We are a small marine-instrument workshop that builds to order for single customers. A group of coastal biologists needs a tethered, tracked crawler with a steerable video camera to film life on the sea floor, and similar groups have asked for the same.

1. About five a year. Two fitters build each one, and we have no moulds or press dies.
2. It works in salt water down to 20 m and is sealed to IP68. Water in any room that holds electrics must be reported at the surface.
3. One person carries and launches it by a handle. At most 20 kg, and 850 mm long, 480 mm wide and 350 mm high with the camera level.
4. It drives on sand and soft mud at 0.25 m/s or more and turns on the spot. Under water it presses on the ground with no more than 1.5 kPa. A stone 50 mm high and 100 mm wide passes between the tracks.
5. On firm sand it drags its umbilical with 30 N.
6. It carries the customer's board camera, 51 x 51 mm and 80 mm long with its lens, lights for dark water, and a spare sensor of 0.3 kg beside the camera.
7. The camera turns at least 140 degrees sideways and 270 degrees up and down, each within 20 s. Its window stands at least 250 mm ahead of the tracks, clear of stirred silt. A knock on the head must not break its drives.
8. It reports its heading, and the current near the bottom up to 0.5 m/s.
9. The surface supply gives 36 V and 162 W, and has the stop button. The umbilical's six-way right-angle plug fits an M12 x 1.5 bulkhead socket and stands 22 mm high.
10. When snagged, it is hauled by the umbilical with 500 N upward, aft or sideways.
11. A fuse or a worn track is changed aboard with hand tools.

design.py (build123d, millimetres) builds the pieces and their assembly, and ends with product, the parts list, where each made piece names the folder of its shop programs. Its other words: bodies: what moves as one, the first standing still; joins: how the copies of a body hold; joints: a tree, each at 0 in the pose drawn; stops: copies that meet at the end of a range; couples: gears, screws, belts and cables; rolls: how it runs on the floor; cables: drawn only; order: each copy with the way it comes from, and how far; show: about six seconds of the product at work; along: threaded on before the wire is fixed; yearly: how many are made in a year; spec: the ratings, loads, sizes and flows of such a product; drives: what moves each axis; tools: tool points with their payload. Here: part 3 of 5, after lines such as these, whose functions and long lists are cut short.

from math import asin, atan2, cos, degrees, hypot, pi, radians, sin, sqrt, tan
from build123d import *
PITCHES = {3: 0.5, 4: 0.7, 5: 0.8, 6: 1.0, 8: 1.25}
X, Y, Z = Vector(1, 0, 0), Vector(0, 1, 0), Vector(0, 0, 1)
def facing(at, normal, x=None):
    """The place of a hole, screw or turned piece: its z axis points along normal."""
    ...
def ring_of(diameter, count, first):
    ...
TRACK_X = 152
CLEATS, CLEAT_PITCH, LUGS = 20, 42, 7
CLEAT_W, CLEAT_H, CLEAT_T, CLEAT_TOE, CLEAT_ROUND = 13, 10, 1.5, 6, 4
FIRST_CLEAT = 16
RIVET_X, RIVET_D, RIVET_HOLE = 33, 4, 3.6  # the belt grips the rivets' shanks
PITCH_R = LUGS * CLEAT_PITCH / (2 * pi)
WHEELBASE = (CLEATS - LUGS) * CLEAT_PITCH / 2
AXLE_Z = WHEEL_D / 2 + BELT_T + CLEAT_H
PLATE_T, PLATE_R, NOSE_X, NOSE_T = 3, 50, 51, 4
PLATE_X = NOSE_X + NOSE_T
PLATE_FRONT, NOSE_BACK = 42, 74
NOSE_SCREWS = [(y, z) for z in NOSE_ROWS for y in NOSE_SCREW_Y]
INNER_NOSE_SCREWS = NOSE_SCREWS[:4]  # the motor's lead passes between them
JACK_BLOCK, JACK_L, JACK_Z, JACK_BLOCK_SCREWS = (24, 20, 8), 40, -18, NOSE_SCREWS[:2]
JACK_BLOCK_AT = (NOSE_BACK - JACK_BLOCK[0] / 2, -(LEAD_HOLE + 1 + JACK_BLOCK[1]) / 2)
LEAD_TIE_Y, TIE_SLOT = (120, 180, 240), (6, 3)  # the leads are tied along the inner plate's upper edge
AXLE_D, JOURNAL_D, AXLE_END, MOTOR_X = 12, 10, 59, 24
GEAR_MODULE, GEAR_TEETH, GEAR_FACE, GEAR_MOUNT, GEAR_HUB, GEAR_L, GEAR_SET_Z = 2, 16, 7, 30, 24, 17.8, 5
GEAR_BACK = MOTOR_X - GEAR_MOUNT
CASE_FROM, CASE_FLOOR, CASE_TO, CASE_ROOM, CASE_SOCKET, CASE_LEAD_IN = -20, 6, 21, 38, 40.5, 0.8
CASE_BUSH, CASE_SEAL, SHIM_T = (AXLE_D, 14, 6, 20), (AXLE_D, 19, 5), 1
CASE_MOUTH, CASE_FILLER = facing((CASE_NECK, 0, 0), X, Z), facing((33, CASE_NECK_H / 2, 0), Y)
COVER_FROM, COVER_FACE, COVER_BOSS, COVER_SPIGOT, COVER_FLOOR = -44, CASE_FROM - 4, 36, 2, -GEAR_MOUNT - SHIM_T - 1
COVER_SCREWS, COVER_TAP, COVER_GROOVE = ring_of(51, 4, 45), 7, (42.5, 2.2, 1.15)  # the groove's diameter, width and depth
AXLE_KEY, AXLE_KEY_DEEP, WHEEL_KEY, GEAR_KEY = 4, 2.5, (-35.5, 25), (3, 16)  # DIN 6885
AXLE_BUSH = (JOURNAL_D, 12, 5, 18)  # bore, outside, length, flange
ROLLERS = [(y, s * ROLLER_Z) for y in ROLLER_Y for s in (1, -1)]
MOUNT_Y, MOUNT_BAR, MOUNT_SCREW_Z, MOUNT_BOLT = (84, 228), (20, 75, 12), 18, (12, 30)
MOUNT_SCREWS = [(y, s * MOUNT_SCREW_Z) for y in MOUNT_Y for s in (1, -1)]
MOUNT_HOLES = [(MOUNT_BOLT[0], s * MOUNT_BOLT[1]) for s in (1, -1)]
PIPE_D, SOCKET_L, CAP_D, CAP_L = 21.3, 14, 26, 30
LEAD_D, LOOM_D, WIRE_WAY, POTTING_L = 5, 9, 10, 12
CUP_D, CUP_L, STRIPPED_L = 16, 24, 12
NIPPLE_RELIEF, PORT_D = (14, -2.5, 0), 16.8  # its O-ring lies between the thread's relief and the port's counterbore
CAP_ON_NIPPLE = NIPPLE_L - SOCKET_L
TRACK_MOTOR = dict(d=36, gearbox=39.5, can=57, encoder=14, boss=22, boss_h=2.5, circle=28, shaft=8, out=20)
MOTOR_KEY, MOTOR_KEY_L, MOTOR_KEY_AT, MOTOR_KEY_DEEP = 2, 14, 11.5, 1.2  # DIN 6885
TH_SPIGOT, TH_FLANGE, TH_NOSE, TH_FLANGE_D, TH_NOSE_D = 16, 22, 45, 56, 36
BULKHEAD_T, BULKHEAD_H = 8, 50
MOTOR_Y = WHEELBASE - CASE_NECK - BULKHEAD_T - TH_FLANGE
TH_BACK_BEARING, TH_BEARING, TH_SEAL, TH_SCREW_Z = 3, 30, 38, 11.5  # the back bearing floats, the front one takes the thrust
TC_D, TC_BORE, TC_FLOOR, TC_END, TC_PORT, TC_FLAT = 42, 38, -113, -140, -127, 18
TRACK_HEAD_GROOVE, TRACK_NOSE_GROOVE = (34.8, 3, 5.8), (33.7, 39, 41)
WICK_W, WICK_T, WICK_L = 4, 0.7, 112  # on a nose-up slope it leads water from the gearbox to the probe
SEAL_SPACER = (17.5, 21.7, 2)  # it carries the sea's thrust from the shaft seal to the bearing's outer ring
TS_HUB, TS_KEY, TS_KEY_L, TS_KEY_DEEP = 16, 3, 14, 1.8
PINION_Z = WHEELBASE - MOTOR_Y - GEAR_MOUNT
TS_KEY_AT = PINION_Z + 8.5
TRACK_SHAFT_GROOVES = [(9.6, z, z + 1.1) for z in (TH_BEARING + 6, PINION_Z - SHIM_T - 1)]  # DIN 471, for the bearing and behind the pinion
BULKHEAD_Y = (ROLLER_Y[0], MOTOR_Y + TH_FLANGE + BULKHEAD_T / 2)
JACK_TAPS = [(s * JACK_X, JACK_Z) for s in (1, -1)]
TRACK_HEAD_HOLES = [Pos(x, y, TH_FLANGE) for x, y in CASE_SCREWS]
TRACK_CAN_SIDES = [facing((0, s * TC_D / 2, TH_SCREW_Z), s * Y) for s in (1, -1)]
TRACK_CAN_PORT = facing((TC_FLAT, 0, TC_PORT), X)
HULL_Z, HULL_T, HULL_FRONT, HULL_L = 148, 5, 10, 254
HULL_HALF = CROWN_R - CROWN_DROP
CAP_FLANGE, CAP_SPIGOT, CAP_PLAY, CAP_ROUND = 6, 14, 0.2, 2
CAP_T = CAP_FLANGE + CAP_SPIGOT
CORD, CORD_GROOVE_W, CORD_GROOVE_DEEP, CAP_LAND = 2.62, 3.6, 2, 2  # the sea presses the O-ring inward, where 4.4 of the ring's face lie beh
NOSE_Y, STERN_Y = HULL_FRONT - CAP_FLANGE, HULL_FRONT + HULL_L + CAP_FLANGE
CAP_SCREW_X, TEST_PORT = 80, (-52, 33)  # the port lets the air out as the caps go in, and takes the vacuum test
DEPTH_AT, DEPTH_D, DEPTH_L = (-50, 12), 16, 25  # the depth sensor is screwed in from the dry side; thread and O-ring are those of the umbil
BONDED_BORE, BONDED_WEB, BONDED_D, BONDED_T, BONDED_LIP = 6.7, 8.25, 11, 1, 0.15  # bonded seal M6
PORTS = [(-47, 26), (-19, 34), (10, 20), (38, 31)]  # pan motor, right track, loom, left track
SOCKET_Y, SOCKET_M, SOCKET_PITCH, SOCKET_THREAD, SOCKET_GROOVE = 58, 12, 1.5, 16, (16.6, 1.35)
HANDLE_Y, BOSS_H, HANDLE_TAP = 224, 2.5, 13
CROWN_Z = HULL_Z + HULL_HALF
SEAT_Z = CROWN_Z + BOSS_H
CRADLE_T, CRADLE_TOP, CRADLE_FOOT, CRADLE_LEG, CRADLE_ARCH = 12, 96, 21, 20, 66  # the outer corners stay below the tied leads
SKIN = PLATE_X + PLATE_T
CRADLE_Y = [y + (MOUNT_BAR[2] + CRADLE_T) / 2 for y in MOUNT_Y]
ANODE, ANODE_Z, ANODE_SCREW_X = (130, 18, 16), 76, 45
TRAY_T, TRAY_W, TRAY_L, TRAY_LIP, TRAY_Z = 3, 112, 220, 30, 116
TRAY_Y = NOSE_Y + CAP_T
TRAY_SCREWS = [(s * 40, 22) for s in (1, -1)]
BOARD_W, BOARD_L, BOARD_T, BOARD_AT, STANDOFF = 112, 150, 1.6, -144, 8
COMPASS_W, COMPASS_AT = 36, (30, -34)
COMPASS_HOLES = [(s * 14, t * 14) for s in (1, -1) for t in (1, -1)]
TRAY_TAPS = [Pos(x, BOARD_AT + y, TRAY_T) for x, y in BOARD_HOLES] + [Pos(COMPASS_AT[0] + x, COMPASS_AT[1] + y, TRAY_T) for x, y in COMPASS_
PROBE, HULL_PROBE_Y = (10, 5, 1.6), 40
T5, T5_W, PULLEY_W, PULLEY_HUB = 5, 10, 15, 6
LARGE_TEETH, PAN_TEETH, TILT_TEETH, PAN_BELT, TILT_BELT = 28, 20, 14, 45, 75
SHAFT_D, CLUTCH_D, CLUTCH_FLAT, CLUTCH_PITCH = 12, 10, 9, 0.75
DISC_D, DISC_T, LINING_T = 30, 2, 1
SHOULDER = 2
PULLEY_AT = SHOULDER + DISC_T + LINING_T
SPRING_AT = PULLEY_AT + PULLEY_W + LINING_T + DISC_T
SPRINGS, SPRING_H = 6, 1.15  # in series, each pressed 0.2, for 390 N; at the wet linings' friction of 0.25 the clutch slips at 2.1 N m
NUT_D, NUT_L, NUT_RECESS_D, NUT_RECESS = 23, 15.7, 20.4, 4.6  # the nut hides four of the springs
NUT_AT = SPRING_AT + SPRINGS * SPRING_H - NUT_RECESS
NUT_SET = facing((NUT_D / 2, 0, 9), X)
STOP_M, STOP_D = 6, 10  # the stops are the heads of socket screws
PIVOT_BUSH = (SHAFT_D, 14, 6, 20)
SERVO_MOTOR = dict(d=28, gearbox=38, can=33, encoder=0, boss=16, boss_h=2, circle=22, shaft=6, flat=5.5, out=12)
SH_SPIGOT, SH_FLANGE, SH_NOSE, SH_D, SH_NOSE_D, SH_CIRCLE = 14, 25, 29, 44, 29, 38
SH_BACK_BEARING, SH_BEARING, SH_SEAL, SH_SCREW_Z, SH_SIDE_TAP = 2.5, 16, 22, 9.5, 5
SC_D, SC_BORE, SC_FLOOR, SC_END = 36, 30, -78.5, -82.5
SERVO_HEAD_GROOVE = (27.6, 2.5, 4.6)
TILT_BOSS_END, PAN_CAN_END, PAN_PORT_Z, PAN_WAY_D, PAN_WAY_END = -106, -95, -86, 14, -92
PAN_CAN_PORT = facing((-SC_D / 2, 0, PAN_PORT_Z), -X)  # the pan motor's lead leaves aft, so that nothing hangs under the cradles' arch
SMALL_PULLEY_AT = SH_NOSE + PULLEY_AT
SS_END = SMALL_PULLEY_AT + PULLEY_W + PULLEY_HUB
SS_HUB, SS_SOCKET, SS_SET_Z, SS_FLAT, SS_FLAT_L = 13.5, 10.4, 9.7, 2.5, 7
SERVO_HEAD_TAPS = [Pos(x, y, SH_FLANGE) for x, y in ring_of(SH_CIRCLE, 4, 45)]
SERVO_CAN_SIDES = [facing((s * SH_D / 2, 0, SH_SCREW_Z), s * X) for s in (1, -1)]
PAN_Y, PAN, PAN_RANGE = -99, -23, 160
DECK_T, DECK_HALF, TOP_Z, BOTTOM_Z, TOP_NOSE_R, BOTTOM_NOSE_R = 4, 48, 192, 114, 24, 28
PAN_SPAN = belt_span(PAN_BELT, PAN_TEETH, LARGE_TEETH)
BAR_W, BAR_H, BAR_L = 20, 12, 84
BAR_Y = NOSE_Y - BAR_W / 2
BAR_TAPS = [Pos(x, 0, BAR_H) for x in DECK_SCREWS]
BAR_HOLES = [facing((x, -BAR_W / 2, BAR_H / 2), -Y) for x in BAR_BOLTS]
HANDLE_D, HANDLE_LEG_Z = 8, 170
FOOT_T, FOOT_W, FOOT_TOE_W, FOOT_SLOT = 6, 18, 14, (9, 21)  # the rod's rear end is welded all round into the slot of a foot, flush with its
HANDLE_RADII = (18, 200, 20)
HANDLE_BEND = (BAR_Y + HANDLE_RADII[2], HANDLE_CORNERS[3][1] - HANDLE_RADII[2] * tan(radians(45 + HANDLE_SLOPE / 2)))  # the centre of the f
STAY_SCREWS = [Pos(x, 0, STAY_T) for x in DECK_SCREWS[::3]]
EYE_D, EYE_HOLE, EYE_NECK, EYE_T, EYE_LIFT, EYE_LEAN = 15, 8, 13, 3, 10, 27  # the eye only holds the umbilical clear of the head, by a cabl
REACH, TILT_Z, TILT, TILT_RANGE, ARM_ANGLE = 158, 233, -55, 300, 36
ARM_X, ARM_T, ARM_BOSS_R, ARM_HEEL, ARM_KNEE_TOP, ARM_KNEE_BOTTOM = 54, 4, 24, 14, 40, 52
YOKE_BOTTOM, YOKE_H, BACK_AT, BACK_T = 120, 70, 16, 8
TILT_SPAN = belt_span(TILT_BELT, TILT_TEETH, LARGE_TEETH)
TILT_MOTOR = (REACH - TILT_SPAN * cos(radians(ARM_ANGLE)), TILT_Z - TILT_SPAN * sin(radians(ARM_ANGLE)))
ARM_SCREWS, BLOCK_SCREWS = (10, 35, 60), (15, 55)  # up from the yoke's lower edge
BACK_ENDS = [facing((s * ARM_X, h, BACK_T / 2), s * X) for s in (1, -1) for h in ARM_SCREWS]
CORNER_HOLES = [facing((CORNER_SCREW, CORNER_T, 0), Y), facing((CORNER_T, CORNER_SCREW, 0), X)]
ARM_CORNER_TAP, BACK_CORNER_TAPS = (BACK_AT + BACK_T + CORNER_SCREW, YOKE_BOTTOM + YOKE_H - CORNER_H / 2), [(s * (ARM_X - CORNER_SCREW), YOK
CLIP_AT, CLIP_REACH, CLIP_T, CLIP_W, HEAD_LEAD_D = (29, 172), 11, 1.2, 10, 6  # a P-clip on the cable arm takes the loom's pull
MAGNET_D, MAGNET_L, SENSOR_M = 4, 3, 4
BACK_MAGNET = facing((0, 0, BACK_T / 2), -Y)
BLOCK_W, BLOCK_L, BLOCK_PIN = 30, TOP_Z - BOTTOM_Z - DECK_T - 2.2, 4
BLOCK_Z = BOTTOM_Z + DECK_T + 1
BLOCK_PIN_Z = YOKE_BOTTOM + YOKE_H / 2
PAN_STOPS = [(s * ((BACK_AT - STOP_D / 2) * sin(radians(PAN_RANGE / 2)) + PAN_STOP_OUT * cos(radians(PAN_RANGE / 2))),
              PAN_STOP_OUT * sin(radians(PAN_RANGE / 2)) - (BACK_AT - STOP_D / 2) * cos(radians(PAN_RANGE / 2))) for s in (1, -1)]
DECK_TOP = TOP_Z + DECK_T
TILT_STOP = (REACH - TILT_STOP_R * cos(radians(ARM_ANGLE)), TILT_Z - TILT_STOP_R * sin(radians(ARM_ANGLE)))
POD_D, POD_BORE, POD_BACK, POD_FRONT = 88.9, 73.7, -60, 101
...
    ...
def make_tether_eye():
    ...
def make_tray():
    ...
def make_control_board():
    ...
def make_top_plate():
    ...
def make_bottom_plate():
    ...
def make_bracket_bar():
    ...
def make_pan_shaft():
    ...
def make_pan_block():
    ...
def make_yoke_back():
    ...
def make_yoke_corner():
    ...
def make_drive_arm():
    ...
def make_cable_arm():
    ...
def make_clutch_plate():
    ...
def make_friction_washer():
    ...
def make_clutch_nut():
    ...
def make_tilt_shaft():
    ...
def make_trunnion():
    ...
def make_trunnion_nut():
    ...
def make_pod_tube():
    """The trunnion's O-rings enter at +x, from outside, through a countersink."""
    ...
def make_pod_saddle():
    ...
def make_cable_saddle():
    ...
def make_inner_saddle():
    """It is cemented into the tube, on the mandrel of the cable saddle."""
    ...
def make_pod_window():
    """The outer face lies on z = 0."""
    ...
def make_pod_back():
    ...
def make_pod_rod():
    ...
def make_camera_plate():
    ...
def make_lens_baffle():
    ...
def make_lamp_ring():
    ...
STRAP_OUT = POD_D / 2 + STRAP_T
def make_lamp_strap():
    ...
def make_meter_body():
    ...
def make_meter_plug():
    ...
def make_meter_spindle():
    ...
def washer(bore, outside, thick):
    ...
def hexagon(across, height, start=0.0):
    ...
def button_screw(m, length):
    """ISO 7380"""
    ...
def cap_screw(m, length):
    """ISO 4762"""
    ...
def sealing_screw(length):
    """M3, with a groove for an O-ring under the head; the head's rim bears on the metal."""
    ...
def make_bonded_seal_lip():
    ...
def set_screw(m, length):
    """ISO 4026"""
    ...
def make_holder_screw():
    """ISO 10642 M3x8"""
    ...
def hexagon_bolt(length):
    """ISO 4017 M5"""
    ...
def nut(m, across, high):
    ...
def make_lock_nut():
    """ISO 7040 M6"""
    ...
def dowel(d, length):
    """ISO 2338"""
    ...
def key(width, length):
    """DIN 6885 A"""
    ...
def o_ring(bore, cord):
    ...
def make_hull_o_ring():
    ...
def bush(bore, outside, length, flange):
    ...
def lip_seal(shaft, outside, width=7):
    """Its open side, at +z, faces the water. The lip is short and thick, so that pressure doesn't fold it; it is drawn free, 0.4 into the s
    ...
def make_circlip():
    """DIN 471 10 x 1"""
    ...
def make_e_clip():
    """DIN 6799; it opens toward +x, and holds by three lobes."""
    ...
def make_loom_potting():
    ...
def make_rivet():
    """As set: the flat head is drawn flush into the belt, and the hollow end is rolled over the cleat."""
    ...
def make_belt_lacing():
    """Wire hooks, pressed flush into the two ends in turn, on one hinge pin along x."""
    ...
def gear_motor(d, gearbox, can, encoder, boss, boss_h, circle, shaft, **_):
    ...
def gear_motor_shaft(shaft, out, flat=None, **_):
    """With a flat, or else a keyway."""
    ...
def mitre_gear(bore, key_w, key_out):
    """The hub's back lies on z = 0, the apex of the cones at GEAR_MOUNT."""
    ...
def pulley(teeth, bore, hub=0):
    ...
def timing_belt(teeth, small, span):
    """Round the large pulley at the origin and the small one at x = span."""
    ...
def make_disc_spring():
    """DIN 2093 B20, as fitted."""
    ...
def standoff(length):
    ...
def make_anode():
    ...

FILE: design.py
def make_compass():
    with BuildPart() as module:
        with BuildSketch():
            Rectangle(COMPASS_W, COMPASS_W)
            with Locations(*COMPASS_HOLES):
                Circle(3.2 / 2, mode=Mode.SUBTRACT)
        extrude(amount=BOARD_T)
        with Locations((0, -3, BOARD_T + 1)):
            Box(10, 10, 2)
        with Locations((0, 13, BOARD_T + 3)):
            Box(12, 5, 6)  # keyed plug
    return module.part


def make_leak_probe():
    with BuildPart() as probe:
        with BuildSketch():
            Rectangle(*PROBE[:2])
        extrude(amount=PROBE[2])
    return probe.part


def make_wick():
    """It lies along the lowest line of a track motor can, whose end wall is z = 0; its foot covers the probe."""
    with BuildPart() as wick:
        for bore, end in ((TC_BORE - 10, PROBE[2] + WICK_T), (TC_BORE - 2 * WICK_T, WICK_L)):
            with BuildSketch(Plane.XY.offset(PROBE[2])):
                Circle(TC_BORE / 2)
                Circle(bore / 2, mode=Mode.SUBTRACT)
                with Locations((0, -TC_BORE / 2)):
                    Rectangle(WICK_W, 12, mode=Mode.INTERSECT)
            extrude(amount=end - PROBE[2])
    return wick.part


def make_umbilical_socket():
    with BuildPart() as body:
        add(hexagon(19, 7))
        add(washer(SOCKET_M, *SOCKET_GROOVE), mode=Mode.SUBTRACT)
        add(bar(SOCKET_M, SOCKET_THREAD, -SOCKET_THREAD))
    return body.part


def make_depth_sensor():
    with BuildPart() as sensor:
        add(make_umbilical_socket())
        add(bar(DEPTH_D, DEPTH_L, 7))
        add(bar(4, SOCKET_THREAD, -SOCKET_THREAD - 6), mode=Mode.SUBTRACT)
    return sensor.part


def make_umbilical_insert():
    with BuildPart() as insert:
        revolve(half_section((7, (15, 15), (13, 21))), Axis.Z)
        with Locations((0, 0, 21)):
            with PolarLocations(3.6, 6):
                Cylinder(0.9, 16, mode=Mode.SUBTRACT)
    return insert.part


def make_centre_switch():
    with BuildPart() as switch:
        add(hexagon(9, 4))
        add(bar(SENSOR_M, 5, -5))
        add(bar(6, 12, 4))
    return switch.part


def make_camera():
    with BuildPart() as camera:
        with BuildSketch():
            RectangleRounded(CAMERA_W, CAMERA_W, 4)
        extrude(amount=CAMERA_L)
        with Locations((0, 0, CAMERA_L)):
            add(turned((0, (26, 8), (LENS_D + 3, 14), (LENS_D, 18), (LENS_D + 3, 24), (LENS_D, LENS_L))))
            with Locations((0, 0, LENS_L)):
                Cylinder(14, 8, mode=Mode.SUBTRACT)
        with Locations(*CAMERA_SCREWS):
            Cylinder(3 / 2, 12, mode=Mode.SUBTRACT)
        with Locations((0, CAMERA_WAY_Y, 0)):
            Box(9, 5, 8)  # keyed plug
    return camera.part


def make_lens_glass():
    with BuildPart() as glass:
        with BuildSketch(Plane.XZ):
            with BuildLine():
                Polyline((0, 4), (0, 0), (14, 0), (14, 1))
                RadiusArc((14, 1), (0, 4), -35)
            make_face()
        revolve(axis=Axis.Z)
    return glass.part


def make_lamp_holder():
    with BuildPart() as holder:
        Box(HOLDER, HOLDER, HOLDER, align=(Align.CENTER, Align.CENTER, Align.MIN))
        chamfer(holder.edges().group_by(Axis.Z)[-1], 0.8)
        Cylinder(3 / 2, 10, mode=Mode.SUBTRACT)
        with Locations(*[facing((HOLDER / 2, s * 2, HOLDER / 2), X) for s in (1, -1)]):  # G4
            Cylinder(0.7 / 2, 14, mode=Mode.SUBTRACT)
    return holder.part

def make_lamp():
    with BuildPart() as lamp:
        add(bar(LAMP_D, LAMP_L - 6, 6))
        fillet(lamp.edges().filter_by(GeomType.CIRCLE), LAMP_D / 2 - 1)
        Box(7, 3, 9, align=(Align.CENTER, Align.CENTER, Align.MIN))
        with Locations((2, 0), (-2, 0)):
            add(bar(0.7, 6.5, -6.5))
    return lamp.part


def make_lamp_seal():
    """Silicone cures on holder and glass, and keeps the water from the lamp's pins."""
    with BuildPart() as seal:
        add(bar(HOLDER - 0.4, 10))
        add(make_lamp(), mode=Mode.SUBTRACT)
    return seal.part


def make_cable_tie():
    """Drawn round a rod at the origin and the lead beside it."""
    with BuildSketch() as bundle:
        upper = tangent((-TIE_SPAN * POD_ROD_D / (HEAD_LEAD_D - POD_ROD_D), 0), (0, 0), POD_ROD_D / 2, -1)
        far = (TIE_SPAN + upper[0] * HEAD_LEAD_D / POD_ROD_D, upper[1] * HEAD_LEAD_D / POD_ROD_D)
        with BuildLine():
            Line(upper, far)
            ThreePointArc(far, (TIE_SPAN + HEAD_LEAD_D / 2, 0), (far[0], -far[1]))
            Line((far[0], -far[1]), (upper[0], -upper[1]))
            ThreePointArc((upper[0], -upper[1]), (-POD_ROD_D / 2, 0), upper)
        make_face()
    with BuildPart() as tie:
        with BuildSketch():
            offset(bundle.sketch, TIE_T)
            add(bundle.sketch, mode=Mode.SUBTRACT)
        extrude(amount=TIE_W / 2, both=True)
        with Locations((TIE_SPAN, HEAD_LEAD_D / 2 + 0.2, 0)):
            Box(5, 3.6, 4.7, align=(Align.CENTER, Align.MIN, Align.CENTER))
    return tie.part


def lead_tie(leads):
    """Drawn round the edge of a side plate, which lies behind x = 0, and so many leads beside it."""
    last = (leads - 0.5) * LEAD_D
    with BuildSketch() as bundle:
        with Locations((last, 0)):
            Circle(LEAD_D / 2)
            Rectangle(last + PLATE_T, LEAD_D, align=(Align.MAX, Align.CENTER))
    with BuildPart() as tie:
        with BuildSketch():
            offset(bundle.sketch, TIE_T)
            add(bundle.sketch, mode=Mode.SUBTRACT)
        extrude(amount=TIE_W / 2, both=True)
        with Locations((LEAD_D / 2 + 0.5, -LEAD_D / 2 - 0.2, 0)):
            Box(5, 3.6, 4.7, align=(Align.CENTER, Align.MAX, Align.CENTER))
    return tie.part


def make_cable_clip():
    """A P-clip, screwed shut; the cable runs along y."""
    r = HEAD_LEAD_D / 2
    with BuildPart() as clip:
        with BuildSketch(Plane.XZ):
            Rectangle(CLIP_REACH + CLIP_W / 2, 2 * CLIP_T, align=Align.MIN)
            with Locations((0, r + CLIP_T)):
                Circle(r + CLIP_T)
                Circle(r, mode=Mode.SUBTRACT)
        extrude(amount=CLIP_W / 2, both=True)
        fillet(clip.edges().filter_by(Axis.Z).group_by(Axis.X)[-1], 0.4 * CLIP_W)
        with Locations((CLIP_REACH, 0)):
            Hole(4.4 / 2)
    return clip.part


def band_outline(out):
    """The hose clamp's band, so far outside the tube and the two straps."""
    r, corner = POD_D / 2, (STRAP_OUT, STRAP_W / 2)
    x, y = tangent(corner, (0, 0), r, 1)
    with BuildSketch() as outline:
        with BuildLine():
            for s in (1, -1):
                Polyline((s * x, -s * y), (s * corner[0], -s * corner[1]), (s * corner[0], s * corner[1]), (s * x, s * y))
                ThreePointArc((s * x, s * y), (0, s * r), (-s * x, s * y))
        make_face()
        if out:
            offset(amount=out)
    return outline.sketch


def make_hose_clamp():
    r = POD_D / 2
    with BuildPart() as clamp:
        with BuildSketch():
            add(band_outline(BAND_T))
            add(band_outline(0), mode=Mode.SUBTRACT)
        extrude(amount=BAND_W)
        with Locations(facing((0, r + 5, BAND_W / 2), X)):
            add(bar(9, 16, -10))  # worm housing
            add(bar(5, 3, 6))
            add(hexagon(7, 5, 9))
        with Locations((-2, r + 2.2, BAND_W / 2)):
            Box(16, 4.2, BAND_W - 4)
    return clamp.part


def make_propeller():
    with BuildPart() as blade:
        for radius, chord, angle in ((2.5, 7, 65), (12, 10, 50), (22, 10, 36), (PROPELLER_D / 2, 8, 30)):
            with BuildSketch(Plane((radius, 0, 5.5), Y, X)):
                Rectangle(chord, 1.2, rotation=angle)
        loft()
    with BuildPart() as propeller:
        with BuildSketch(Plane.XZ):
            Polygon((SPINDLE_D / 2, 0), (4.5, 0), (4.5, PROPELLER_HUB), (1, 19), (0, 19), (0, PROPELLER_HUB), (SPINDLE_D / 2, PROPELLER_HUB), align=None)
        revolve(axis=Axis.Z)
        with PolarLocations(0, 2):
            add(blade.part)
    return propeller.part


# ======== Places

SIDES = {"left": 1, "right": -1}
TRACKS = [Pos(s * TRACK_X, 0, AXLE_Z) * Rot(0, 90 - 90 * s, 0) for s in SIDES.values()]
# The two belts are one piece, turned end for end, so that their cleats stand out of step.
BELTS = [Pos(s * TRACK_X, WHEELBASE / 2, AXLE_Z) * Rot(0, 0, 90 + 90 * s) for s in SIDES.values()]
CLEAT_SEATS = [belt * place * Rot(0, 0, 90 - 90 * s) for belt, s in zip(BELTS, SIDES.values()) for place in CLEAT_PLACES]
CLEAT_PHASES = (CLEAT_PITCH / 2 - FIRST_CLEAT, FIRST_CLEAT)


def wheel_angle(side, run):
    """Where a lug stands, in the track's own frame, when its hole lies run aft of the wheel's top."""
    return (degrees(run / PITCH_R), 180 - degrees(run / PITCH_R))[side]


def on_axle(side, y, angle):
    return TRACKS[side] * facing((0, y, 0), X, (0, sin(radians(angle)), cos(radians(angle))))


DRIVE_ANGLES = [wheel_angle(k, CLEAT_PHASES[k]) for k in (0, 1)]
DRIVES = [on_axle(k, WHEELBASE, DRIVE_ANGLES[k]) for k in (0, 1)]
IDLERS = [on_axle(k, 0, wheel_angle(k, CLEAT_PHASES[k] - CLEAT_PITCH / 2)) for k in (0, 1)]
UNITS = [track * facing((MOTOR_X, MOTOR_Y, 0), Y, -X) for track in TRACKS]
ROTORS = [unit * Rot(0, 0, (angle + 90) % (360 / GEAR_TEETH) - 180 / GEAR_TEETH) for unit, angle in zip(UNITS, DRIVE_ANGLES)]
CASES = [track * facing((MOTOR_X, WHEELBASE, 0), X, -Y) for track in TRACKS]
# The right tail bulkhead is turned over, so that the jack screws of both tracks lie low.
TAIL_BULKHEADS = [unit * Pos(MOTOR_X, 0, BULKHEAD_Y[0] - MOTOR_Y) * Rot(180 * k, 0, 0) * Pos(0, 0, -BULKHEAD_T / 2) for k, unit in enumerate(UNITS)]
JACKS = [facing((s * TRACK_X + x, NOSE_BACK + JACK_L, AXLE_Z + z), Y, Z) for s in SIDES.values() for x, z in JACK_TAPS]
MOUNTS = [track * facing((-SKIN, y - MOUNT_BAR[2] / 2, 0), Y, -X) for track in TRACKS for y in MOUNT_Y]
# The front bolts go in from the nose, the rear ones from the stern.
BOLT_GRIP = MOUNT_BAR[2] + CRADLE_T
MOUNT_BOLTS = [mount * facing((x, y, BOLT_GRIP * (k % 2)), Z if k % 2 else -Z) for k, mount in enumerate(MOUNTS) for x, y in MOUNT_HOLES]
LEAD_TIES = [[facing((s * (TRACK_X - SKIN), y, AXLE_Z + PLATE_R - LEAD_D / 2), s * Y, -s * X) for y in LEAD_TIE_Y] for s in SIDES.values()]
STERN = facing((0, STERN_Y, HULL_Z), -Y, X)
BOW = facing((0, NOSE_Y, HULL_Z), Y, -X)
CAP_SCREWS = [cap * facing((s * CAP_SCREW_X, 0, 0), -Z) for cap in (BOW, STERN) for s in (1, -1)]
TEST_PLUG, GREASE_PLUGS = BOW * facing((*TEST_PORT, 0), -Z), [case * CASE_FILLER for case in CASES]
DEPTH = BOW * Pos(*DEPTH_AT, CAP_T)
BONDED_SEALS = [*CAP_SCREWS, TEST_PLUG, *GREASE_PLUGS]
NIPPLES = [unit * TRACK_CAN_PORT for unit in UNITS] + [STERN * facing((x, y, 0), -Z) for x, y in PORTS]
NIPPLE_CAPS = [place * Pos(0, 0, CAP_ON_NIPPLE) for place in NIPPLES]
ANODES = [facing((0, y + s * CRADLE_T / 2, ANODE_Z), s * Y, X) for y, s in zip(CRADLE_Y, (1, -1))]
TRAY = Pos(0, TRAY_Y, TRAY_Z) * Rot(0, 0, 180)
BOARD, COMPASS = (TRAY * Pos(x, y, TRAY_T + STANDOFF) * Rot(0, 0, 180) for x, y in ((0, BOARD_AT), COMPASS_AT))  # their plugs lie aft
BARS = [Pos(0, BAR_Y, z - BAR_H) for z in (TOP_Z, BOTTOM_Z)]
STAY = Pos(0, BAR_Y, DECK_TOP)
EYE = Pos(0, *HANDLE_BEND) * Rot(EYE_LEAN, 0, 0) * Pos(0, 0, HANDLE_RADII[2]) * Rot(90, 0, 0) * Pos(0, 0, -EYE_T / 2)

YOKE = Pos(0, PAN_Y, 0) * Rot(0, 0, PAN)
PAN_SHAFT = YOKE * Rot(0, 0, -90)
BACK = YOKE * facing((0, -BACK_AT, YOKE_BOTTOM), -Y, X)
DRIVE_ARM, CABLE_ARM = YOKE * facing((-ARM_X, 0, 0), -X, -Y), YOKE * facing((ARM_FACE, 0, 0), -X, -Y)
POD = YOKE * Pos(0, -REACH, TILT_Z) * Rot(90 - TILT, 0, 0)
TILT_SHAFT, CABLE_SADDLE, TRUNNION = POD * facing((0, 0, 0), -X, Z), POD * facing((0, 0, 0), X, Z), YOKE * facing((0, -REACH, TILT_Z), X, Z)
CORNERS = [YOKE * facing((s * ARM_X, -BACK_AT - BACK_T, ARM_CORNER_TAP[1]), s * Z, -s * X) for s in (1, -1)]
SERVOS = [Pos(0, PAN_Y + PAN_SPAN, TOP_Z - SH_FLANGE) * Rot(0, 0, -90), DRIVE_ARM * Pos(*TILT_MOTOR, -SH_FLANGE) * Rot(0, 0, ARM_ANGLE)]
CLUTCHES = [PAN_SHAFT * Pos(0, 0, DECK_TOP), TILT_SHAFT * Pos(0, 0, ARM_FACE)]
BELT_PLANES = [servo * Pos(span, 0, SMALL_PULLEY_AT + PULLEY_W / 2) * Rot(0, 0, 180) for servo, span in zip(SERVOS, (PAN_SPAN, TILT_SPAN))]
METER = YOKE * facing((0, 0, METER_Z), -X, -Y)
POD_BACK_PLACE, WINDOW = POD * Pos(0, 0, POD_BACK - PANE_T), POD * Pos(0, 0, RING_Z) * Rot(180, 0, 0)
CAMERA = POD * Pos(0, 0, CAMERA_PLATE_Z + CAMERA_PLATE_T)
LAMP_FACE = POD * Pos(0, 0, RING_Z + LAMP_RING_T)
# Each probe lies at a place where water gathers. The hull has one near each end, the pod one below and one above at each end; those of a room are wired in parallel.
PROBES = [*[unit * Pos(0, -15.5 * s, TC_FLOOR) for unit, s in zip(UNITS, SIDES.values())],
          *[servo * Rot(0, 0, turn) * Pos(0, -11, SC_FLOOR) for servo, turn in zip(SERVOS, (0, -ARM_ANGLE))],
          Pos(0, HULL_PROBE_Y, HULL_Z - HULL_HALF + HULL_T + 0.03) * Rot(0, 0, 90), *[pane * Pos(0, y, PANE_T + PANE_SPIGOT) for pane, y in ((POD_BACK_PLACE, -31), (WINDOW, 31))],
          Pos(0, 2 * HULL_FRONT + HULL_L - HULL_PROBE_Y, HULL_Z - HULL_HALF + HULL_T + 0.03) * Rot(0, 0, 90), *[pane * Pos(0, y, PANE_T + PANE_SPIGOT) for pane, y in ((POD_BACK_PLACE, 31), (WINDOW, -31))]]
TIES = [POD * Pos(*POD_RODS[0], z) * Rot(0, 0, TIE_ANGLE) for z in TIE_Z]
FLIP = Rot(180, 0, 0)
CLIP = CABLE_ARM * Pos(*CLIP_AT, 0) * FLIP
STOPS = [*[Pos(x, PAN_Y + y, BOTTOM_Z + DECK_T) for x, y in PAN_STOPS], CABLE_ARM * Pos(*TILT_STOP, ARM_T)]
LEAD_CAPS = [*NIPPLE_CAPS[:4], NIPPLE_CAPS[5], SERVOS[1] * Pos(0, 0, TILT_BOSS_END + SOCKET_L) * FLIP, TRUNNION * Pos(0, 0, TRUNNION_END - SOCKET_L)]
BOSS_POTTINGS = [SERVOS[0] * PAN_CAN_PORT * Pos(0, 0, -0.7 - POTTING_L), *[place * Pos(0, 0, SOCKET_L - POTTING_L) for place in LEAD_CAPS[5:]]]


def up(z):
    return Pos(0, 0, z)


def plates(x, t=PLATE_T):
    """The places of the flat plates that stand x outboard (or, if negative, inboard) of each belt's middle."""
    return [facing((s * (TRACK_X + x + (t / 2 if x > 0 else -t / 2)) - t / 2, 0, AXLE_Z), X, Y) for s in SIDES.values()]


def through_plates(x, points, way):
    """Screw places on each track, x outboard of the belt's middle; way is 1 if the head looks outboard."""
    return [track * facing((x, y, s * z), way * X) for track, s in zip(TRACKS, SIDES.values()) for y, z in points]


if __name__ == "__main__":
    m3x6, m3x10, m4x8, m4x12 = button_screw(3, 6), button_screw(3, 10), button_screw(4, 8), button_screw(4, 12)
    m3x4, m4x16, m5x12, m5x16 = button_screw(3, 4), button_screw(4, 16), button_screw(5, 12), button_screw(5, 16)
    m6x8, m6x12, m6x20, m3x25 = button_screw(6, 8), button_screw(6, 12), button_screw(6, 20), cap_screw(3, 25)
    m3x35, m3x50, screw_ring = sealing_screw(35), sealing_screw(50), o_ring(3, 0.8)
    m5x30, mount_bolt, stop_screw, lock_nut = cap_screw(5, 30), cap_screw(6, 35), cap_screw(STOP_M, 12), make_lock_nut()
    m4_washer, shim, tie, lamp_seal = washer(4.3, 9, 0.8), washer(10.1, 16, SHIM_T), make_cable_tie(), make_lamp_seal()
    grub3x4, grub3x6, grub4x5, grub4x6 = set_screw(3, 4), set_screw(3, 6), set_screw(4, 5), set_screw(4, 6)
    m3_nut, m3_washer, gear_shim = nut(3, 5.5, 2.4), washer(3.2, 7, 0.5), washer(12.1, 18, SHIM_T)
    jack_block, jack_screw, jack_nut = make_jack_block(), hexagon_bolt(JACK_L), nut(5, 8, 4.7)
    bonded_ring, bonded_lip = washer(BONDED_WEB, BONDED_D, BONDED_T), make_bonded_seal_lip()
    anode, potting, nipple_potting = make_anode(), washer(LEAD_D, WIRE_WAY, POTTING_L), washer(LEAD_D, CUP_D, CUP_L)
    track_mount, lacing, single_tie, twin_tie = make_track_mount(), make_belt_lacing(), lead_tie(1), lead_tie(2)
    gear_case, case_cover, case_bush, case_seal, gear_sleeve = make_gear_case(), make_case_cover(), bush(*CASE_BUSH), lip_seal(*CASE_SEAL), make_gear_sleeve()
    cover_ring, nose_ring, seal_spacer = o_ring(41, 1.5), o_ring(33, 1.5), make_seal_spacer()
    outer_plate, inner_plate, outer_nose, inner_nose = make_outer_plate(), make_inner_plate(), make_outer_nose_plate(), make_inner_nose_plate()
    belt, cleat, rivet = make_track_belt(), make_cleat(), make_rivet()
    sprocket, drive_rim, idler, rim = make_sprocket_wheel(), make_drive_rim(), make_idler_wheel(), make_rim_wheel()
    drive_axle, idler_axle, roller, roller_rod = make_drive_axle(), make_idler_axle(), make_roller(), make_roller_rod()
    axle_bush, pivot_bush = bush(*AXLE_BUSH), bush(*PIVOT_BUSH)
    axle_key, gear_key, pinion_key = key(AXLE_KEY, WHEEL_KEY[1]), key(AXLE_KEY, GEAR_KEY[1]), key(TS_KEY, TS_KEY_L)
    axle_gear, pinion = mitre_gear(AXLE_D, AXLE_KEY, 1.8), mitre_gear(10, TS_KEY, 1.4)
    motor_bulkhead, tail_bulkhead = make_motor_bulkhead(), make_tail_bulkhead()
    track_motor, track_rotor, motor_key = gear_motor(**TRACK_MOTOR), gear_motor_shaft(**TRACK_MOTOR), key(MOTOR_KEY, MOTOR_KEY_L)
    track_head, track_can, track_shaft, circlip = make_track_motor_head(), make_track_motor_can(), make_track_motor_shaft(), make_circlip()
    track_inner, track_outer, track_seal, track_ring = washer(10, 13.8, 6), washer(14, 22, 6), lip_seal(10, 22), o_ring(34, 2)
    track_back_inner, track_back_outer, servo_back_inner, servo_back_outer = washer(12, 14.9, 5), washer(15.1, 21, 5), washer(10, 11.8, 4), washer(12, 15, 4)
    servo_motor, servo_rotor, servo_head, servo_shaft = gear_motor(**SERVO_MOTOR), gear_motor_shaft(**SERVO_MOTOR), make_servo_head(), make_servo_shaft()
    servo_inner, servo_outer, servo_seal, servo_ring = washer(6, 8.2, 5), washer(8.4, 13, 5), lip_seal(6, 16), o_ring(27, 1.5)
    nipple, nipple_ring, lead_cap, probe = make_nipple(), o_ring(NIPPLE_RELIEF[0], 1.78), make_lead_cap(), make_leak_probe()
    cradle, hull_ring, hull_seal, bracket_bar, short_post = make_cradle(), make_hull_ring(), make_hull_o_ring(), make_bracket_bar(), standoff(STANDOFF)
    large_pulley, clutch_plate, lining, disc_spring, clutch_nut = pulley(LARGE_TEETH, CLUTCH_D + 0.1), make_clutch_plate(), make_friction_washer(), make_disc_spring(), make_clutch_nut()
    corner, pod_rod, long_post = make_yoke_corner(), make_pod_rod(), standoff(POST_L)
    pod_ring, trunnion_ring = o_ring(75.87, CORD), o_ring(9, 1.5)
    strap, holder, lamp, holder_screw = make_lamp_strap(), make_lamp_holder(), make_lamp(), make_holder_screw()
    wick = make_wick()
    assembly = Compound(children=[
        facing((0, HULL_FRONT, HULL_Z), -Y, X) * make_hull_tube(),  # Hull tube-1
        *[facing((0, y + CRADLE_T / 2, 0), -Y, X) * cradle for y in CRADLE_Y],  # Cradle
        *[place * anode for place in ANODES],  # Anode
        *[place * Pos(s * ANODE_SCREW_X, 0, 6) * m5x16 for place in ANODES for s in (1, -1)],  # Anode screw
        BOW * make_front_cap(),  # Front cap-1
        STERN * make_rear_cap(),  # Rear cap-1
        *[cap * up(CAP_FLANGE - CORD_GROOVE_DEEP / 2) * hull_seal for cap in (BOW, STERN)],  # Hull O-ring
        *[cap * up(CAP_FLANGE) * hull_ring for cap in (BOW, STERN)],  # Hull ring
        *[place * bonded_ring for place in BONDED_SEALS],  # Bonded seal ring
        *[place * bonded_lip for place in BONDED_SEALS],  # Bonded seal lip
        *[place * up(BONDED_T) * m6x20 for place in CAP_SCREWS],  # Hull screw
        TEST_PLUG * up(BONDED_T) * m6x12,  # Test plug-1
        DEPTH * up(SOCKET_GROOVE[1] / 2) * o_ring(12.42, 1.78),  # Depth O-ring-1
        DEPTH * make_depth_sensor(),  # Depth sensor-1
        Pos(0, SOCKET_Y, CROWN_Z) * make_socket_boss(),  # Socket boss-1
        Pos(0, SOCKET_Y, SEAT_Z + SOCKET_GROOVE[1] / 2) * o_ring(12.42, 1.78),  # Socket O-ring-1
        Pos(0, SOCKET_Y, SEAT_Z) * make_umbilical_socket(),  # Umbilical socket-1
        Pos(0, SOCKET_Y, SEAT_Z) * make_umbilical_insert(),  # Umbilical insert-1
        make_handle(),  # Handle-1
        EYE * make_tether_eye(),  # Tether eye-1
        Pos(0, HANDLE_Y, CROWN_Z) * make_handle_boss(),  # Handle boss-1
        Pos(0, HANDLE_Y, SEAT_Z) * make_handle_foot(),  # Handle foot-1
        Pos(0, HANDLE_Y, SEAT_Z + FOOT_T) * hexagon_bolt(16),  # Handle bolt-1
        STAY * make_handle_sleeve(),  # Handle sleeve-1
        STAY * make_handle_stay(),  # Handle stay-1
        *[STAY * place * m4x16 for place in STAY_SCREWS],  # Stay screw
        STAY * up(-DECK_T - BAR_H) * FLIP * nut(HANDLE_D, 13, 6.8),  # Handle nut-1
        *[place * up(NIPPLE_RELIEF[1] / 2) * nipple_ring for place in NIPPLES],  # Nipple O-ring
        *[place * nipple for place in NIPPLES],  # Nipple
        *[place * up(SOCKET_L - CUP_L) * nipple_potting for place in LEAD_CAPS[:5]],  # Lead potting
        *[place * potting for place in BOSS_POTTINGS],  # Boss potting
        *[place * lead_cap for place in LEAD_CAPS],  # Lead cap
        NIPPLE_CAPS[4] * up(SOCKET_L - CUP_L) * make_loom_potting(),  # Loom potting-1
        NIPPLE_CAPS[4] * make_loom_cap(),  # Loom cap-1
        *[place * probe for place in PROBES],  # Leak probe
        *[unit * Pos(0, 0, TC_FLOOR) * Rot(0, 0, 90 - 90 * s) * wick for unit, s in zip(UNITS, SIDES.values())],  # Wick
        TRAY * make_tray(),  # Tray-1
        *[TRAY * facing((x, -TRAY_T, h), -Y) * m4x12 for x, h in TRAY_SCREWS],  # Tray screw
        *[TRAY * place * short_post for place in TRAY_TAPS],  # Board standoff
        BOARD * make_control_board(),  # Control board-1
        COMPASS * make_compass(),  # Compass-1
        *[TRAY * place * up(STANDOFF + BOARD_T) * m3x6 for place in TRAY_TAPS],  # Board screw

        *[place * outer_plate for place in plates(PLATE_X)],  # Outer plate
        *[place * inner_plate for place in plates(-PLATE_X)],  # Inner plate
        *[place * outer_nose for place in plates(NOSE_X, NOSE_T)],  # Outer nose plate
        *[place * inner_nose for place in plates(-NOSE_X, NOSE_T)],  # Inner nose plate
        *[place * m4_washer for place in through_plates(SKIN, NOSE_SCREWS, 1)],  # Outer nose washer
        *[place * m4_washer for place in through_plates(-SKIN, INNER_NOSE_SCREWS, -1)],  # Inner nose washer
        *[place * up(0.8) * m4x8 for place in through_plates(SKIN, NOSE_SCREWS[2:], 1)],  # Outer nose screw
        *[place * up(0.8) * m4x8 for place in through_plates(-SKIN, INNER_NOSE_SCREWS[2:], -1)],  # Inner nose screw
        *[place * Pos(*JACK_BLOCK_AT) * jack_block for s in (1, -1) for place in plates(s * (NOSE_X - JACK_BLOCK[2]), JACK_BLOCK[2])],  # Jack block
        *[place * up(0.8) * m4x16 for s in (1, -1) for place in through_plates(s * SKIN, JACK_BLOCK_SCREWS, s)],  # Jack block screw
        *[place * jack_screw for place in JACKS],  # Jack screw
        *[place * up(BULKHEAD_Y[0] + BULKHEAD_T / 2 - NOSE_BACK - JACK_L) * jack_nut for place in JACKS],  # Jack nut
        *[place * track_mount for place in MOUNTS],  # Track mount
        *[place * m5x12 for place in through_plates(-PLATE_X, MOUNT_SCREWS, 1)],  # Mount screw
        *[place * mount_bolt for place in MOUNT_BOLTS],  # Mount bolt
        *[place * up(-BOLT_GRIP) * FLIP * lock_nut for place in MOUNT_BOLTS],  # Mount nut
        *[place * single_tie for place in LEAD_TIES[0]],  # Lead tie
        *[place * twin_tie for place in LEAD_TIES[1]],  # Twin tie
        *[place * belt for place in BELTS],  # Track belt
        *[loop * place * lacing for loop in BELTS for place in LACING_PLACES],  # Belt lacing
        *[place * Pos(0, CLEAT_TOE - CLEAT_W, 0) * cleat for place in CLEAT_SEATS],  # Cleat
        *[place * Pos(s * RIVET_X, 0, 0) * rivet for place in CLEAT_SEATS for s in (1, -1)],  # Cleat rivet
        *[place * sprocket for place in DRIVES],  # Sprocket wheel
        *[place * drive_rim for place in DRIVES],  # Drive rim
        *[place * idler for place in IDLERS],  # Idler wheel
        *[place * rim for place in IDLERS],  # Rim wheel
        *[place * idler_axle for place in IDLERS],  # Idler axle
        *[place * m6x12 for s in (1, -1) for place in through_plates(s * PLATE_X, [(0, 0)], s)],  # Idler screw
        *[place * drive_axle for place in DRIVES],  # Drive axle
        *[place * Pos(AXLE_D / 2 - AXLE_KEY_DEEP, 0, WHEEL_KEY[0]) * axle_key for place in DRIVES],  # Axle key
        *[place * Pos(AXLE_D / 2 - AXLE_KEY_DEEP, 0, GEAR_KEY[0]) * gear_key for place in DRIVES],  # Gear key
        *[place * up(GEAR_BACK) * axle_gear for place in DRIVES],  # Axle gear
        *[place * up(GEAR_BACK - SHIM_T) * gear_shim for place in DRIVES],  # Gear shim
        *[place * up(GEAR_BACK + GEAR_L) * gear_sleeve for place in DRIVES],  # Gear sleeve
        *[place * shim for s in (1, -1) for place in through_plates(s * (PLATE_X - 1), [(WHEELBASE, 0)], -s)],  # Axle shim
        *[place * axle_bush for s in (1, -1) for place in through_plates(s * PLATE_X, [(WHEELBASE, 0)], -s)],  # Axle bush
        *[place * roller_rod for place in through_plates(0, ROLLERS, 1)],  # Roller rod
        *[place * roller for place in through_plates(0, ROLLERS, 1)],  # Roller
        *[place * m4x12 for s in (1, -1) for place in through_plates(s * SKIN, ROLLERS, s)],  # Rod screw
        *[unit * Pos(MOTOR_X, 0, TH_FLANGE) * motor_bulkhead for unit in UNITS],  # Motor bulkhead
        *[place * tail_bulkhead for place in TAIL_BULKHEADS],  # Tail bulkhead
        *[place * m4x12 for s in (1, -1) for place in through_plates(s * SKIN, [(y, 0) for y in BULKHEAD_Y], s)],  # Bulkhead screw

        *[unit * track_motor for unit in UNITS],  # Track gear motor
        *[rotor * track_rotor for rotor in ROTORS],  # Track gear motor output
        *[rotor * track_shaft for rotor in ROTORS],  # Track motor shaft
        *[rotor * Pos(TRACK_MOTOR["shaft"] / 2 - MOTOR_KEY_DEEP, 0, MOTOR_KEY_AT) * motor_key for rotor in ROTORS],  # Track motor key
        *[unit * track_head for unit in UNITS],  # Track motor head
        *[unit * Pos(x, y, TH_NOSE) * m3x50 for unit in UNITS for x, y in ring_of(TRACK_MOTOR["circle"], 4, 45)],  # Track motor screw
        *[unit * Pos(x, y, TH_NOSE + 0.3) * screw_ring for unit in UNITS for x, y in ring_of(TRACK_MOTOR["circle"], 4, 45)],  # Track screw O-ring
        *[unit * up(TH_BACK_BEARING) * track_back_inner for unit in UNITS],  # Track back bearing inner ring
        *[unit * up(TH_BACK_BEARING) * track_back_outer for unit in UNITS],  # Track back bearing outer ring
        *[unit * up(TH_BEARING) * track_inner for unit in UNITS],  # Track bearing inner ring
        *[unit * up(TH_BEARING) * track_outer for unit in UNITS],  # Track bearing outer ring

        *[rotor * up(TRACK_SHAFT_GROOVES[0][1]) * circlip for rotor in ROTORS],  # Circlip
        *[unit * up(TH_SEAL - SEAL_SPACER[2]) * seal_spacer for unit in UNITS],  # Seal spacer
        *[unit * up(TH_SEAL) * track_seal for unit in UNITS],  # Track shaft seal
        *[unit * up(sum(TRACK_HEAD_GROOVE[1:]) / 2) * track_ring for unit in UNITS],  # Track can O-ring
        *[unit * track_can for unit in UNITS],  # Track motor can
        *[unit * place * m3x6 for unit in UNITS for place in TRACK_CAN_SIDES],  # Track can screw
        *[unit * place * up(TH_SPIGOT - TH_FLANGE) * FLIP * m3x25 for unit in UNITS for place in TRACK_HEAD_HOLES],  # Track head screw
        *[unit * up(sum(TRACK_NOSE_GROOVE[1:]) / 2) * nose_ring for unit in UNITS],  # Track nose O-ring
        *[rotor * up(TRACK_SHAFT_GROOVES[1][1]) * circlip for rotor in ROTORS],  # Pinion circlip
        *[rotor * up(PINION_Z - SHIM_T) * shim for rotor in ROTORS],  # Pinion shim
        *[rotor * Pos(5 - TS_KEY_DEEP, 0, TS_KEY_AT) * pinion_key for rotor in ROTORS],  # Pinion key
        *[rotor * up(PINION_Z) * pinion for rotor in ROTORS],  # Pinion
        *[rotor * facing((0, 5 + 6, PINION_Z + GEAR_SET_Z), Y) * grub4x6 for rotor in ROTORS],  # Pinion set screw
        *[place * gear_case for place in CASES],  # Gear case
        *[place * case_cover for place in CASES],  # Case cover
        *[place * up(CASE_FROM - COVER_GROOVE[2] / 2) * cover_ring for place in CASES],  # Cover O-ring
        *[place * Pos(x, y, COVER_FACE) * FLIP * m3x10 for place in CASES for x, y in COVER_SCREWS],  # Cover screw
        *[place * end * case_bush for place in CASES for end in (up(CASE_FLOOR) * FLIP, up(COVER_FLOOR))],  # Case bush
        *[place * end * up(-CASE_SEAL[2]) * case_seal for place in CASES for end in (up(CASE_TO), up(COVER_FROM) * FLIP)],  # Case seal
        *[place * up(BONDED_T) * m6x8 for place in GREASE_PLUGS],  # Grease plug

        *[place * bracket_bar for place in BARS],  # Bracket bar
        *[place * hole * m5x30 for place in BARS for hole in BAR_HOLES],  # Bar screw
        Pos(0, PAN_Y, TOP_Z) * make_top_plate(),  # Top plate-1
        Pos(0, PAN_Y, BOTTOM_Z) * make_bottom_plate(),  # Bottom plate-1
        *[place * tap * up(DECK_T) * m4x12 for place, taps in zip(BARS, (BAR_TAPS[1:3], BAR_TAPS)) for tap in taps],  # Bracket screw
        *[Pos(0, PAN_Y, 0) * place * pivot_bush for place in (up(TOP_Z) * FLIP, up(BOTTOM_Z + DECK_T))],  # Pivot bush
        DRIVE_ARM * Pos(REACH, TILT_Z, 0) * FLIP * pivot_bush,  # Pivot bush-3
        *[place * stop_screw for place in STOPS],  # Stop screw
        *[place * up(-DECK_T) * FLIP * lock_nut for place in STOPS],  # Stop nut
        Pos(0, PAN_Y - BACK_AT - BACK_T / 2, BOTTOM_Z) * FLIP * make_centre_switch(),  # Centre switch-1

        *[servo * servo_motor for servo in SERVOS],  # Servo gear motor
        *[servo * servo_rotor for servo in SERVOS],  # Servo gear motor output
        *[servo * servo_shaft for servo in SERVOS],  # Servo shaft
        *[servo * facing((SERVO_MOTOR["flat"] - SERVO_MOTOR["shaft"] / 2 + 4, 0, SS_SET_Z), X) * grub3x4 for servo in SERVOS],  # Servo shaft set screw
        *[servo * servo_head for servo in SERVOS],  # Servo head
        *[servo * Pos(x, y, SH_NOSE) * m3x35 for servo in SERVOS for x, y in ring_of(SERVO_MOTOR["circle"], 4, 45)],  # Servo motor screw
        *[servo * Pos(x, y, SH_NOSE + 0.3) * screw_ring for servo in SERVOS for x, y in ring_of(SERVO_MOTOR["circle"], 4, 45)],  # Servo screw O-ring
        *[servo * up(SH_BACK_BEARING) * servo_back_inner for servo in SERVOS],  # Servo back bearing inner ring
        *[servo * up(SH_BACK_BEARING) * servo_back_outer for servo in SERVOS],  # Servo back bearing outer ring
        *[servo * up(SH_BEARING) * servo_inner for servo in SERVOS],  # Servo bearing inner ring
        *[servo * up(SH_BEARING) * servo_outer for servo in SERVOS],  # Servo bearing outer ring
        *[servo * up(SH_SEAL) * servo_seal for servo in SERVOS],  # Servo shaft seal
        *[servo * up(sum(SERVO_HEAD_GROOVE[1:]) / 2) * servo_ring for servo in SERVOS],  # Servo can O-ring
        SERVOS[0] * make_pan_motor_can(),  # Pan motor can-1
        SERVOS[1] * make_tilt_motor_can(),  # Tilt motor can-1
        *[servo * place * m3x10 for servo in SERVOS for place in SERVO_CAN_SIDES],  # Servo can screw
        *[servo * place * up(DECK_T) * m3_washer for servo in SERVOS for place in SERVO_HEAD_TAPS],  # Servo head washer
        *[servo * place * up(DECK_T + 0.5) * m3x10 for servo in SERVOS for place in SERVO_HEAD_TAPS],  # Servo head screw
        SERVOS[0] * up(SMALL_PULLEY_AT) * pulley(PAN_TEETH, 6, 18),  # Pan motor pulley-1
        SERVOS[1] * up(SMALL_PULLEY_AT) * pulley(TILT_TEETH, 6, 18),  # Tilt motor pulley-1
        *[servo * facing((SS_FLAT + 6, 0, SS_END - PULLEY_HUB / 2), X) * grub4x6 for servo in SERVOS],  # Pulley set screw
        BELT_PLANES[0] * timing_belt(PAN_BELT, PAN_TEETH, PAN_SPAN),  # Pan belt-1
        BELT_PLANES[1] * timing_belt(TILT_BELT, TILT_TEETH, TILT_SPAN),  # Tilt belt-1
        *[plane * up(-PULLEY_W / 2) * Rot(0, 0, 180 / LARGE_TEETH) * large_pulley for plane in BELT_PLANES],  # Clutch pulley
        *[clutch * up(z) * clutch_plate for clutch in CLUTCHES for z in (SHOULDER, SPRING_AT - DISC_T)],  # Clutch plate
        *[clutch * up(z) * lining for clutch in CLUTCHES for z in (PULLEY_AT - LINING_T, PULLEY_AT + PULLEY_W)],  # Friction washer
        *[clutch * up(SPRING_AT + (k + k % 2) * SPRING_H) * Rot(180 * k, 0, 0) * disc_spring for clutch in CLUTCHES for k in range(SPRINGS)],  # Disc spring
        *[clutch * up(NUT_AT) * clutch_nut for clutch in CLUTCHES],  # Clutch nut
        *[clutch * up(NUT_AT) * NUT_SET * up(CLUTCH_FLAT - CLUTCH_D / 2 + 6 - NUT_D / 2) * grub4x6 for clutch in CLUTCHES],  # Clutch set screw

        PAN_SHAFT * make_pan_shaft(),  # Pan shaft-1
        PAN_SHAFT * up(BLOCK_Z) * make_pan_block(),  # Pan block-1
        PAN_SHAFT * facing((0, -BLOCK_W / 2, BLOCK_PIN_Z), Y) * dowel(BLOCK_PIN, BLOCK_W),  # Pan cross pin-1
        BACK * make_yoke_back(),  # Yoke back-1
        *[BACK * Pos(0, h, BACK_T) * m5x16 for h in BLOCK_SCREWS],  # Block screw
        BACK * BACK_MAGNET * up(-MAGNET_L) * dowel(MAGNET_D, MAGNET_L),  # Centre magnet-1
        DRIVE_ARM * make_drive_arm(),  # Drive arm-1
        CABLE_ARM * make_cable_arm(),  # Cable arm-1
        *[BACK * end * up(ARM_T) * m4x12 for end in BACK_ENDS],  # Arm screw
        *[place * corner for place in CORNERS],  # Yoke corner
        *[place * hole * m3x6 for place in CORNERS for hole in CORNER_HOLES],  # Corner screw
        TRUNNION * make_trunnion(),  # Trunnion-1
        *[TRUNNION * up((start + end) / 2) * trunnion_ring for _, start, end in TRUNNION_GROOVES],  # Trunnion O-ring
        CABLE_SADDLE * up(TRUNNION_CLIP_GROOVE[2] - E_CLIP[2]) * make_e_clip(),  # Trunnion clip-1
        TRUNNION * up(ARM_FACE) * make_trunnion_nut(),  # Trunnion nut-1
        TRUNNION * up(ARM_FACE) * TRUNNION_NUT_SET * grub4x5,  # Trunnion set screw-1
        CLIP * make_cable_clip(),  # Cable clip-1
        CLIP * Pos(CLIP_REACH, 0, 2 * CLIP_T) * m4x8,  # Clip screw-1

        METER * make_meter_body(),  # Meter body-1
        METER * METER_SCREW * up(CLUTCH_FLAT - CLUTCH_D / 2 + 8 - METER_SCREW_X) * button_screw(3, 8),  # Meter screw-1
        METER * up(-METER_L / 2) * make_meter_plug(),  # Meter plug-1
        METER * PLUG_SET * up(PLUG_OUT[1][0] / 2 + 10 - METER_D / 2) * set_screw(3, 10),  # Plug set screw-1
        METER * METER_PICKUP * bar(PICKUP_D, 12, -12),  # Meter pickup-1
        METER * make_meter_spindle(),  # Meter spindle-1
        METER * up(ROTOR_Z) * washer(SPINDLE_D + 0.05, ROTOR_D, ROTOR_L),  # Meter magnet-1
        METER * up(PROPELLER_Z) * Rot(0, 0, -50) * make_propeller(),  # Propeller-1

        POD * make_pod_tube(),  # Pod tube-1
        TILT_SHAFT * make_pod_saddle(),  # Pod saddle-1
        CABLE_SADDLE * make_cable_saddle(),  # Cable saddle-1
        CABLE_SADDLE * make_inner_saddle(),  # Inner saddle-1
        CABLE_SADDLE * up(SADDLE_X - TRUNNION_RECESS) * bush(*TRUNNION_BUSH),  # Trunnion bush-1
        TILT_SHAFT * make_tilt_shaft(),  # Tilt shaft-1
        TILT_SHAFT * facing((0, -20, SADDLE_PIN_X), Y) * dowel(SADDLE_PIN, 40),  # Tilt cross pin-1
        POD_BACK_PLACE * make_pod_back(),  # Pod back-1
        WINDOW * make_pod_window(),  # Pod window-1
        *[place * up(PANE_T - CORD_GROOVE_DEEP / 2) * pod_ring for place in (POD_BACK_PLACE, WINDOW)],  # Pod O-ring
        *[POD * Pos(x, y, 0) * pod_rod for x, y in POD_RODS],  # Pod rod
        *[place * Pos(x, y, 0) * FLIP * m3_washer for place in (POD_BACK_PLACE, WINDOW) for x, y in POD_RODS],  # Pod washer
        *[place * Pos(x, y, -0.5) * FLIP * m3_nut for place in (POD_BACK_PLACE, WINDOW) for x, y in POD_RODS],  # Pod nut
        *[POD * Pos(x, y, CAMERA_PLATE_Z - POST_L) * long_post for x, y in POSTS],  # Camera standoff
        POD * up(CAMERA_PLATE_Z) * make_camera_plate(),  # Camera plate-1
        *[CAMERA * Pos(x, y, 0) * m3x6 for x, y in POSTS],  # Camera plate screw
        CAMERA * make_camera(),  # Camera-1
        CAMERA * up(CAMERA_L + LENS_L - 4) * make_lens_glass(),  # Lens glass-1
        *[CAMERA * Pos(x, y, -CAMERA_PLATE_T) * FLIP * m3x6 for x, y in CAMERA_SCREWS],  # Camera screw
        POD * make_lens_baffle(),  # Lens baffle-1
        POD * BAFFLE_SET * up(LENS_D / 2 + 6 - BAFFLE_OUT[1][0] / 2) * grub3x6,  # Baffle set screw-1
        POD * up(RING_Z) * make_lamp_ring(),  # Lamp ring-1
        *[LAMP_FACE * place * holder for place in HOLDERS],  # Lamp holder
        *[POD * up(RING_Z) * place * FLIP * holder_screw for place in HOLDERS],  # Holder screw
        *[LAMP_FACE * place * facing((HOLDER / 2, 0, HOLDER / 2), X, Y) * lamp for place in HOLDERS],  # Lamp
        *[LAMP_FACE * place * facing((HOLDER / 2, 0, HOLDER / 2), X, Y) * lamp_seal for place in HOLDERS],  # Lamp seal
        *[LAMP_FACE * facing((s * STRAP_OUT, 0, STRAP_T), -s * X, -s * Y) * strap for s in (1, -1)],  # Lamp strap
        *[LAMP_FACE * Pos(s * STRAP_SCREW, 0, STRAP_T) * m3x4 for s in (1, -1)],  # Strap screw
        POD * up(BAND_Z) * make_hose_clamp(),  # Hose clamp-1
        *[place * tie for place in TIES],  # Cable tie
    ])

# ======== The product

def n(name, *numbers):
    return [f"{name}-{k}" for k in numbers]


def of(name, side, count=1, first=0):
    """The copies of one side (0 or 1), where each side has so many."""
    return n(name, *range(first + side * count + 1, first + (side + 1) * count + 1))


def every(name, count):
    return of(name, 0, count)


def spot(place, *point):
    return [round(v, 2) for v in (place * Pos(*point)).position]


def way(place, *vector):
    return [round(v, 4) for v in (place * Pos(*vector)).position - place.position]


def put(copies, coming=None, travel=40, **more):
    return {"put": copies if isinstance(copies, list) else [copies], **({"from": list(coming), "travel": travel} if coming else {}), **more}


def group(name, *steps):
    return {"group": name, "steps": list(steps)}


def made(name, material, finish, **more):
    return {name: {"folder": name.lower().replace(" ", "_"), "material": material, "finish": finish, **more}}


def thread(m, start, end, male=False, pitch=None):
    return {"male": male, "d": m, "pitch": pitch or PITCHES[m], "from": list(start), "to": list(end)}


def bought(what, finish=None, material=None, grams=None, **more):
    given = {"finish": finish, "material": material, "grams": grams}
    return {"bought": what, **{word: value for word, value in given.items() if value}, **more}


def stainless(what, grams=None, **more):
    return bought(what, A4, A4, grams, **more)


SHEET, BAR, A4, POM, PVC, BRASS = "aluminium 5052-H32", "aluminium 6061-T6", "stainless steel 316", "acetal (POM)", "PVC", "brass C360"
BARE, BLUE, TEAL, WHITE, BLACK = "aluminium", "#b4d2dc paint", "#2a9d96 paint", "#f2f0e6 plastic", "black plastic"
TRACK_GEARED = "planetary gear motor 36 mm, 24 V, 60 rpm, 3 N m, with quadrature encoder"  # ordered with a keyway in its shaft
SERVO_GEARED = "planetary gear motor 28 mm, 24 V, 7 rpm, 1.5 N m"
SOCKET = "six-way wet-mate bulkhead socket M12x1.5, 10 A, for a right-angle plug"  # the plug stands 22 high, and mates by 8 in the 40 under the handle
BONDED_SEAL = "bonded seal M6, 6.7 x 11 x 1, stainless and nitrile, 400 bar"
CAMERA_UNIT = "colour board camera 12 V 1.5 W, 480 lines, 51 mm, with varifocal lens"


def motor_taps(motor):
    return [thread(3, (x, y, 0), (x, y, -7)) for x, y in ring_of(motor["circle"], 4, 45)]


def gear_unit(bore, finish, material):
    return bought(f"mitre gear module {GEAR_MODULE}, {GEAR_TEETH} teeth, bore {bore} with keyway", finish, material, 62,
                  threads=[thread(4, (0, GEAR_HUB / 2, GEAR_SET_Z), (0, bore / 2, GEAR_SET_Z))])


def motor_pulley(teeth, grams):
    z = PULLEY_W + PULLEY_HUB / 2
    return bought(f"timing pulley T5, {teeth} teeth, 10 mm belt, bore 6", "black", BAR, grams, threads=[thread(4, (9, 0, z), (3, 0, z))])


def sealed_screw(kind, length, grams):
    what = f"self-sealing socket screw M3x{length}, A4, with a nitrile O-ring under the head"
    return {f"{kind} motor screw": stainless(what, grams, threads=[thread(3, (0, 0, 0), (0, 0, -length), True)]), f"{kind} screw O-ring": bought(what, "black rubber", "rubber NBR", 0.01)}


def post(length, grams):
    return bought(f"male-female hexagon standoff M3 x {length} + 6", "brass", BRASS, grams,
                  threads=[thread(3, (0, 0, 0), (0, 0, -6), True), thread(3, (0, 0, length), (0, 0, length - 6))])


PIECES = {
    **made("Hull tube", SHEET, BLUE), **made("Cradle", SHEET, BLUE), **made("Front cap", BAR, BLUE, threads=[thread(SOCKET_M, (*DEPTH_AT, 0), (*DEPTH_AT, CAP_T), pitch=SOCKET_PITCH)]),
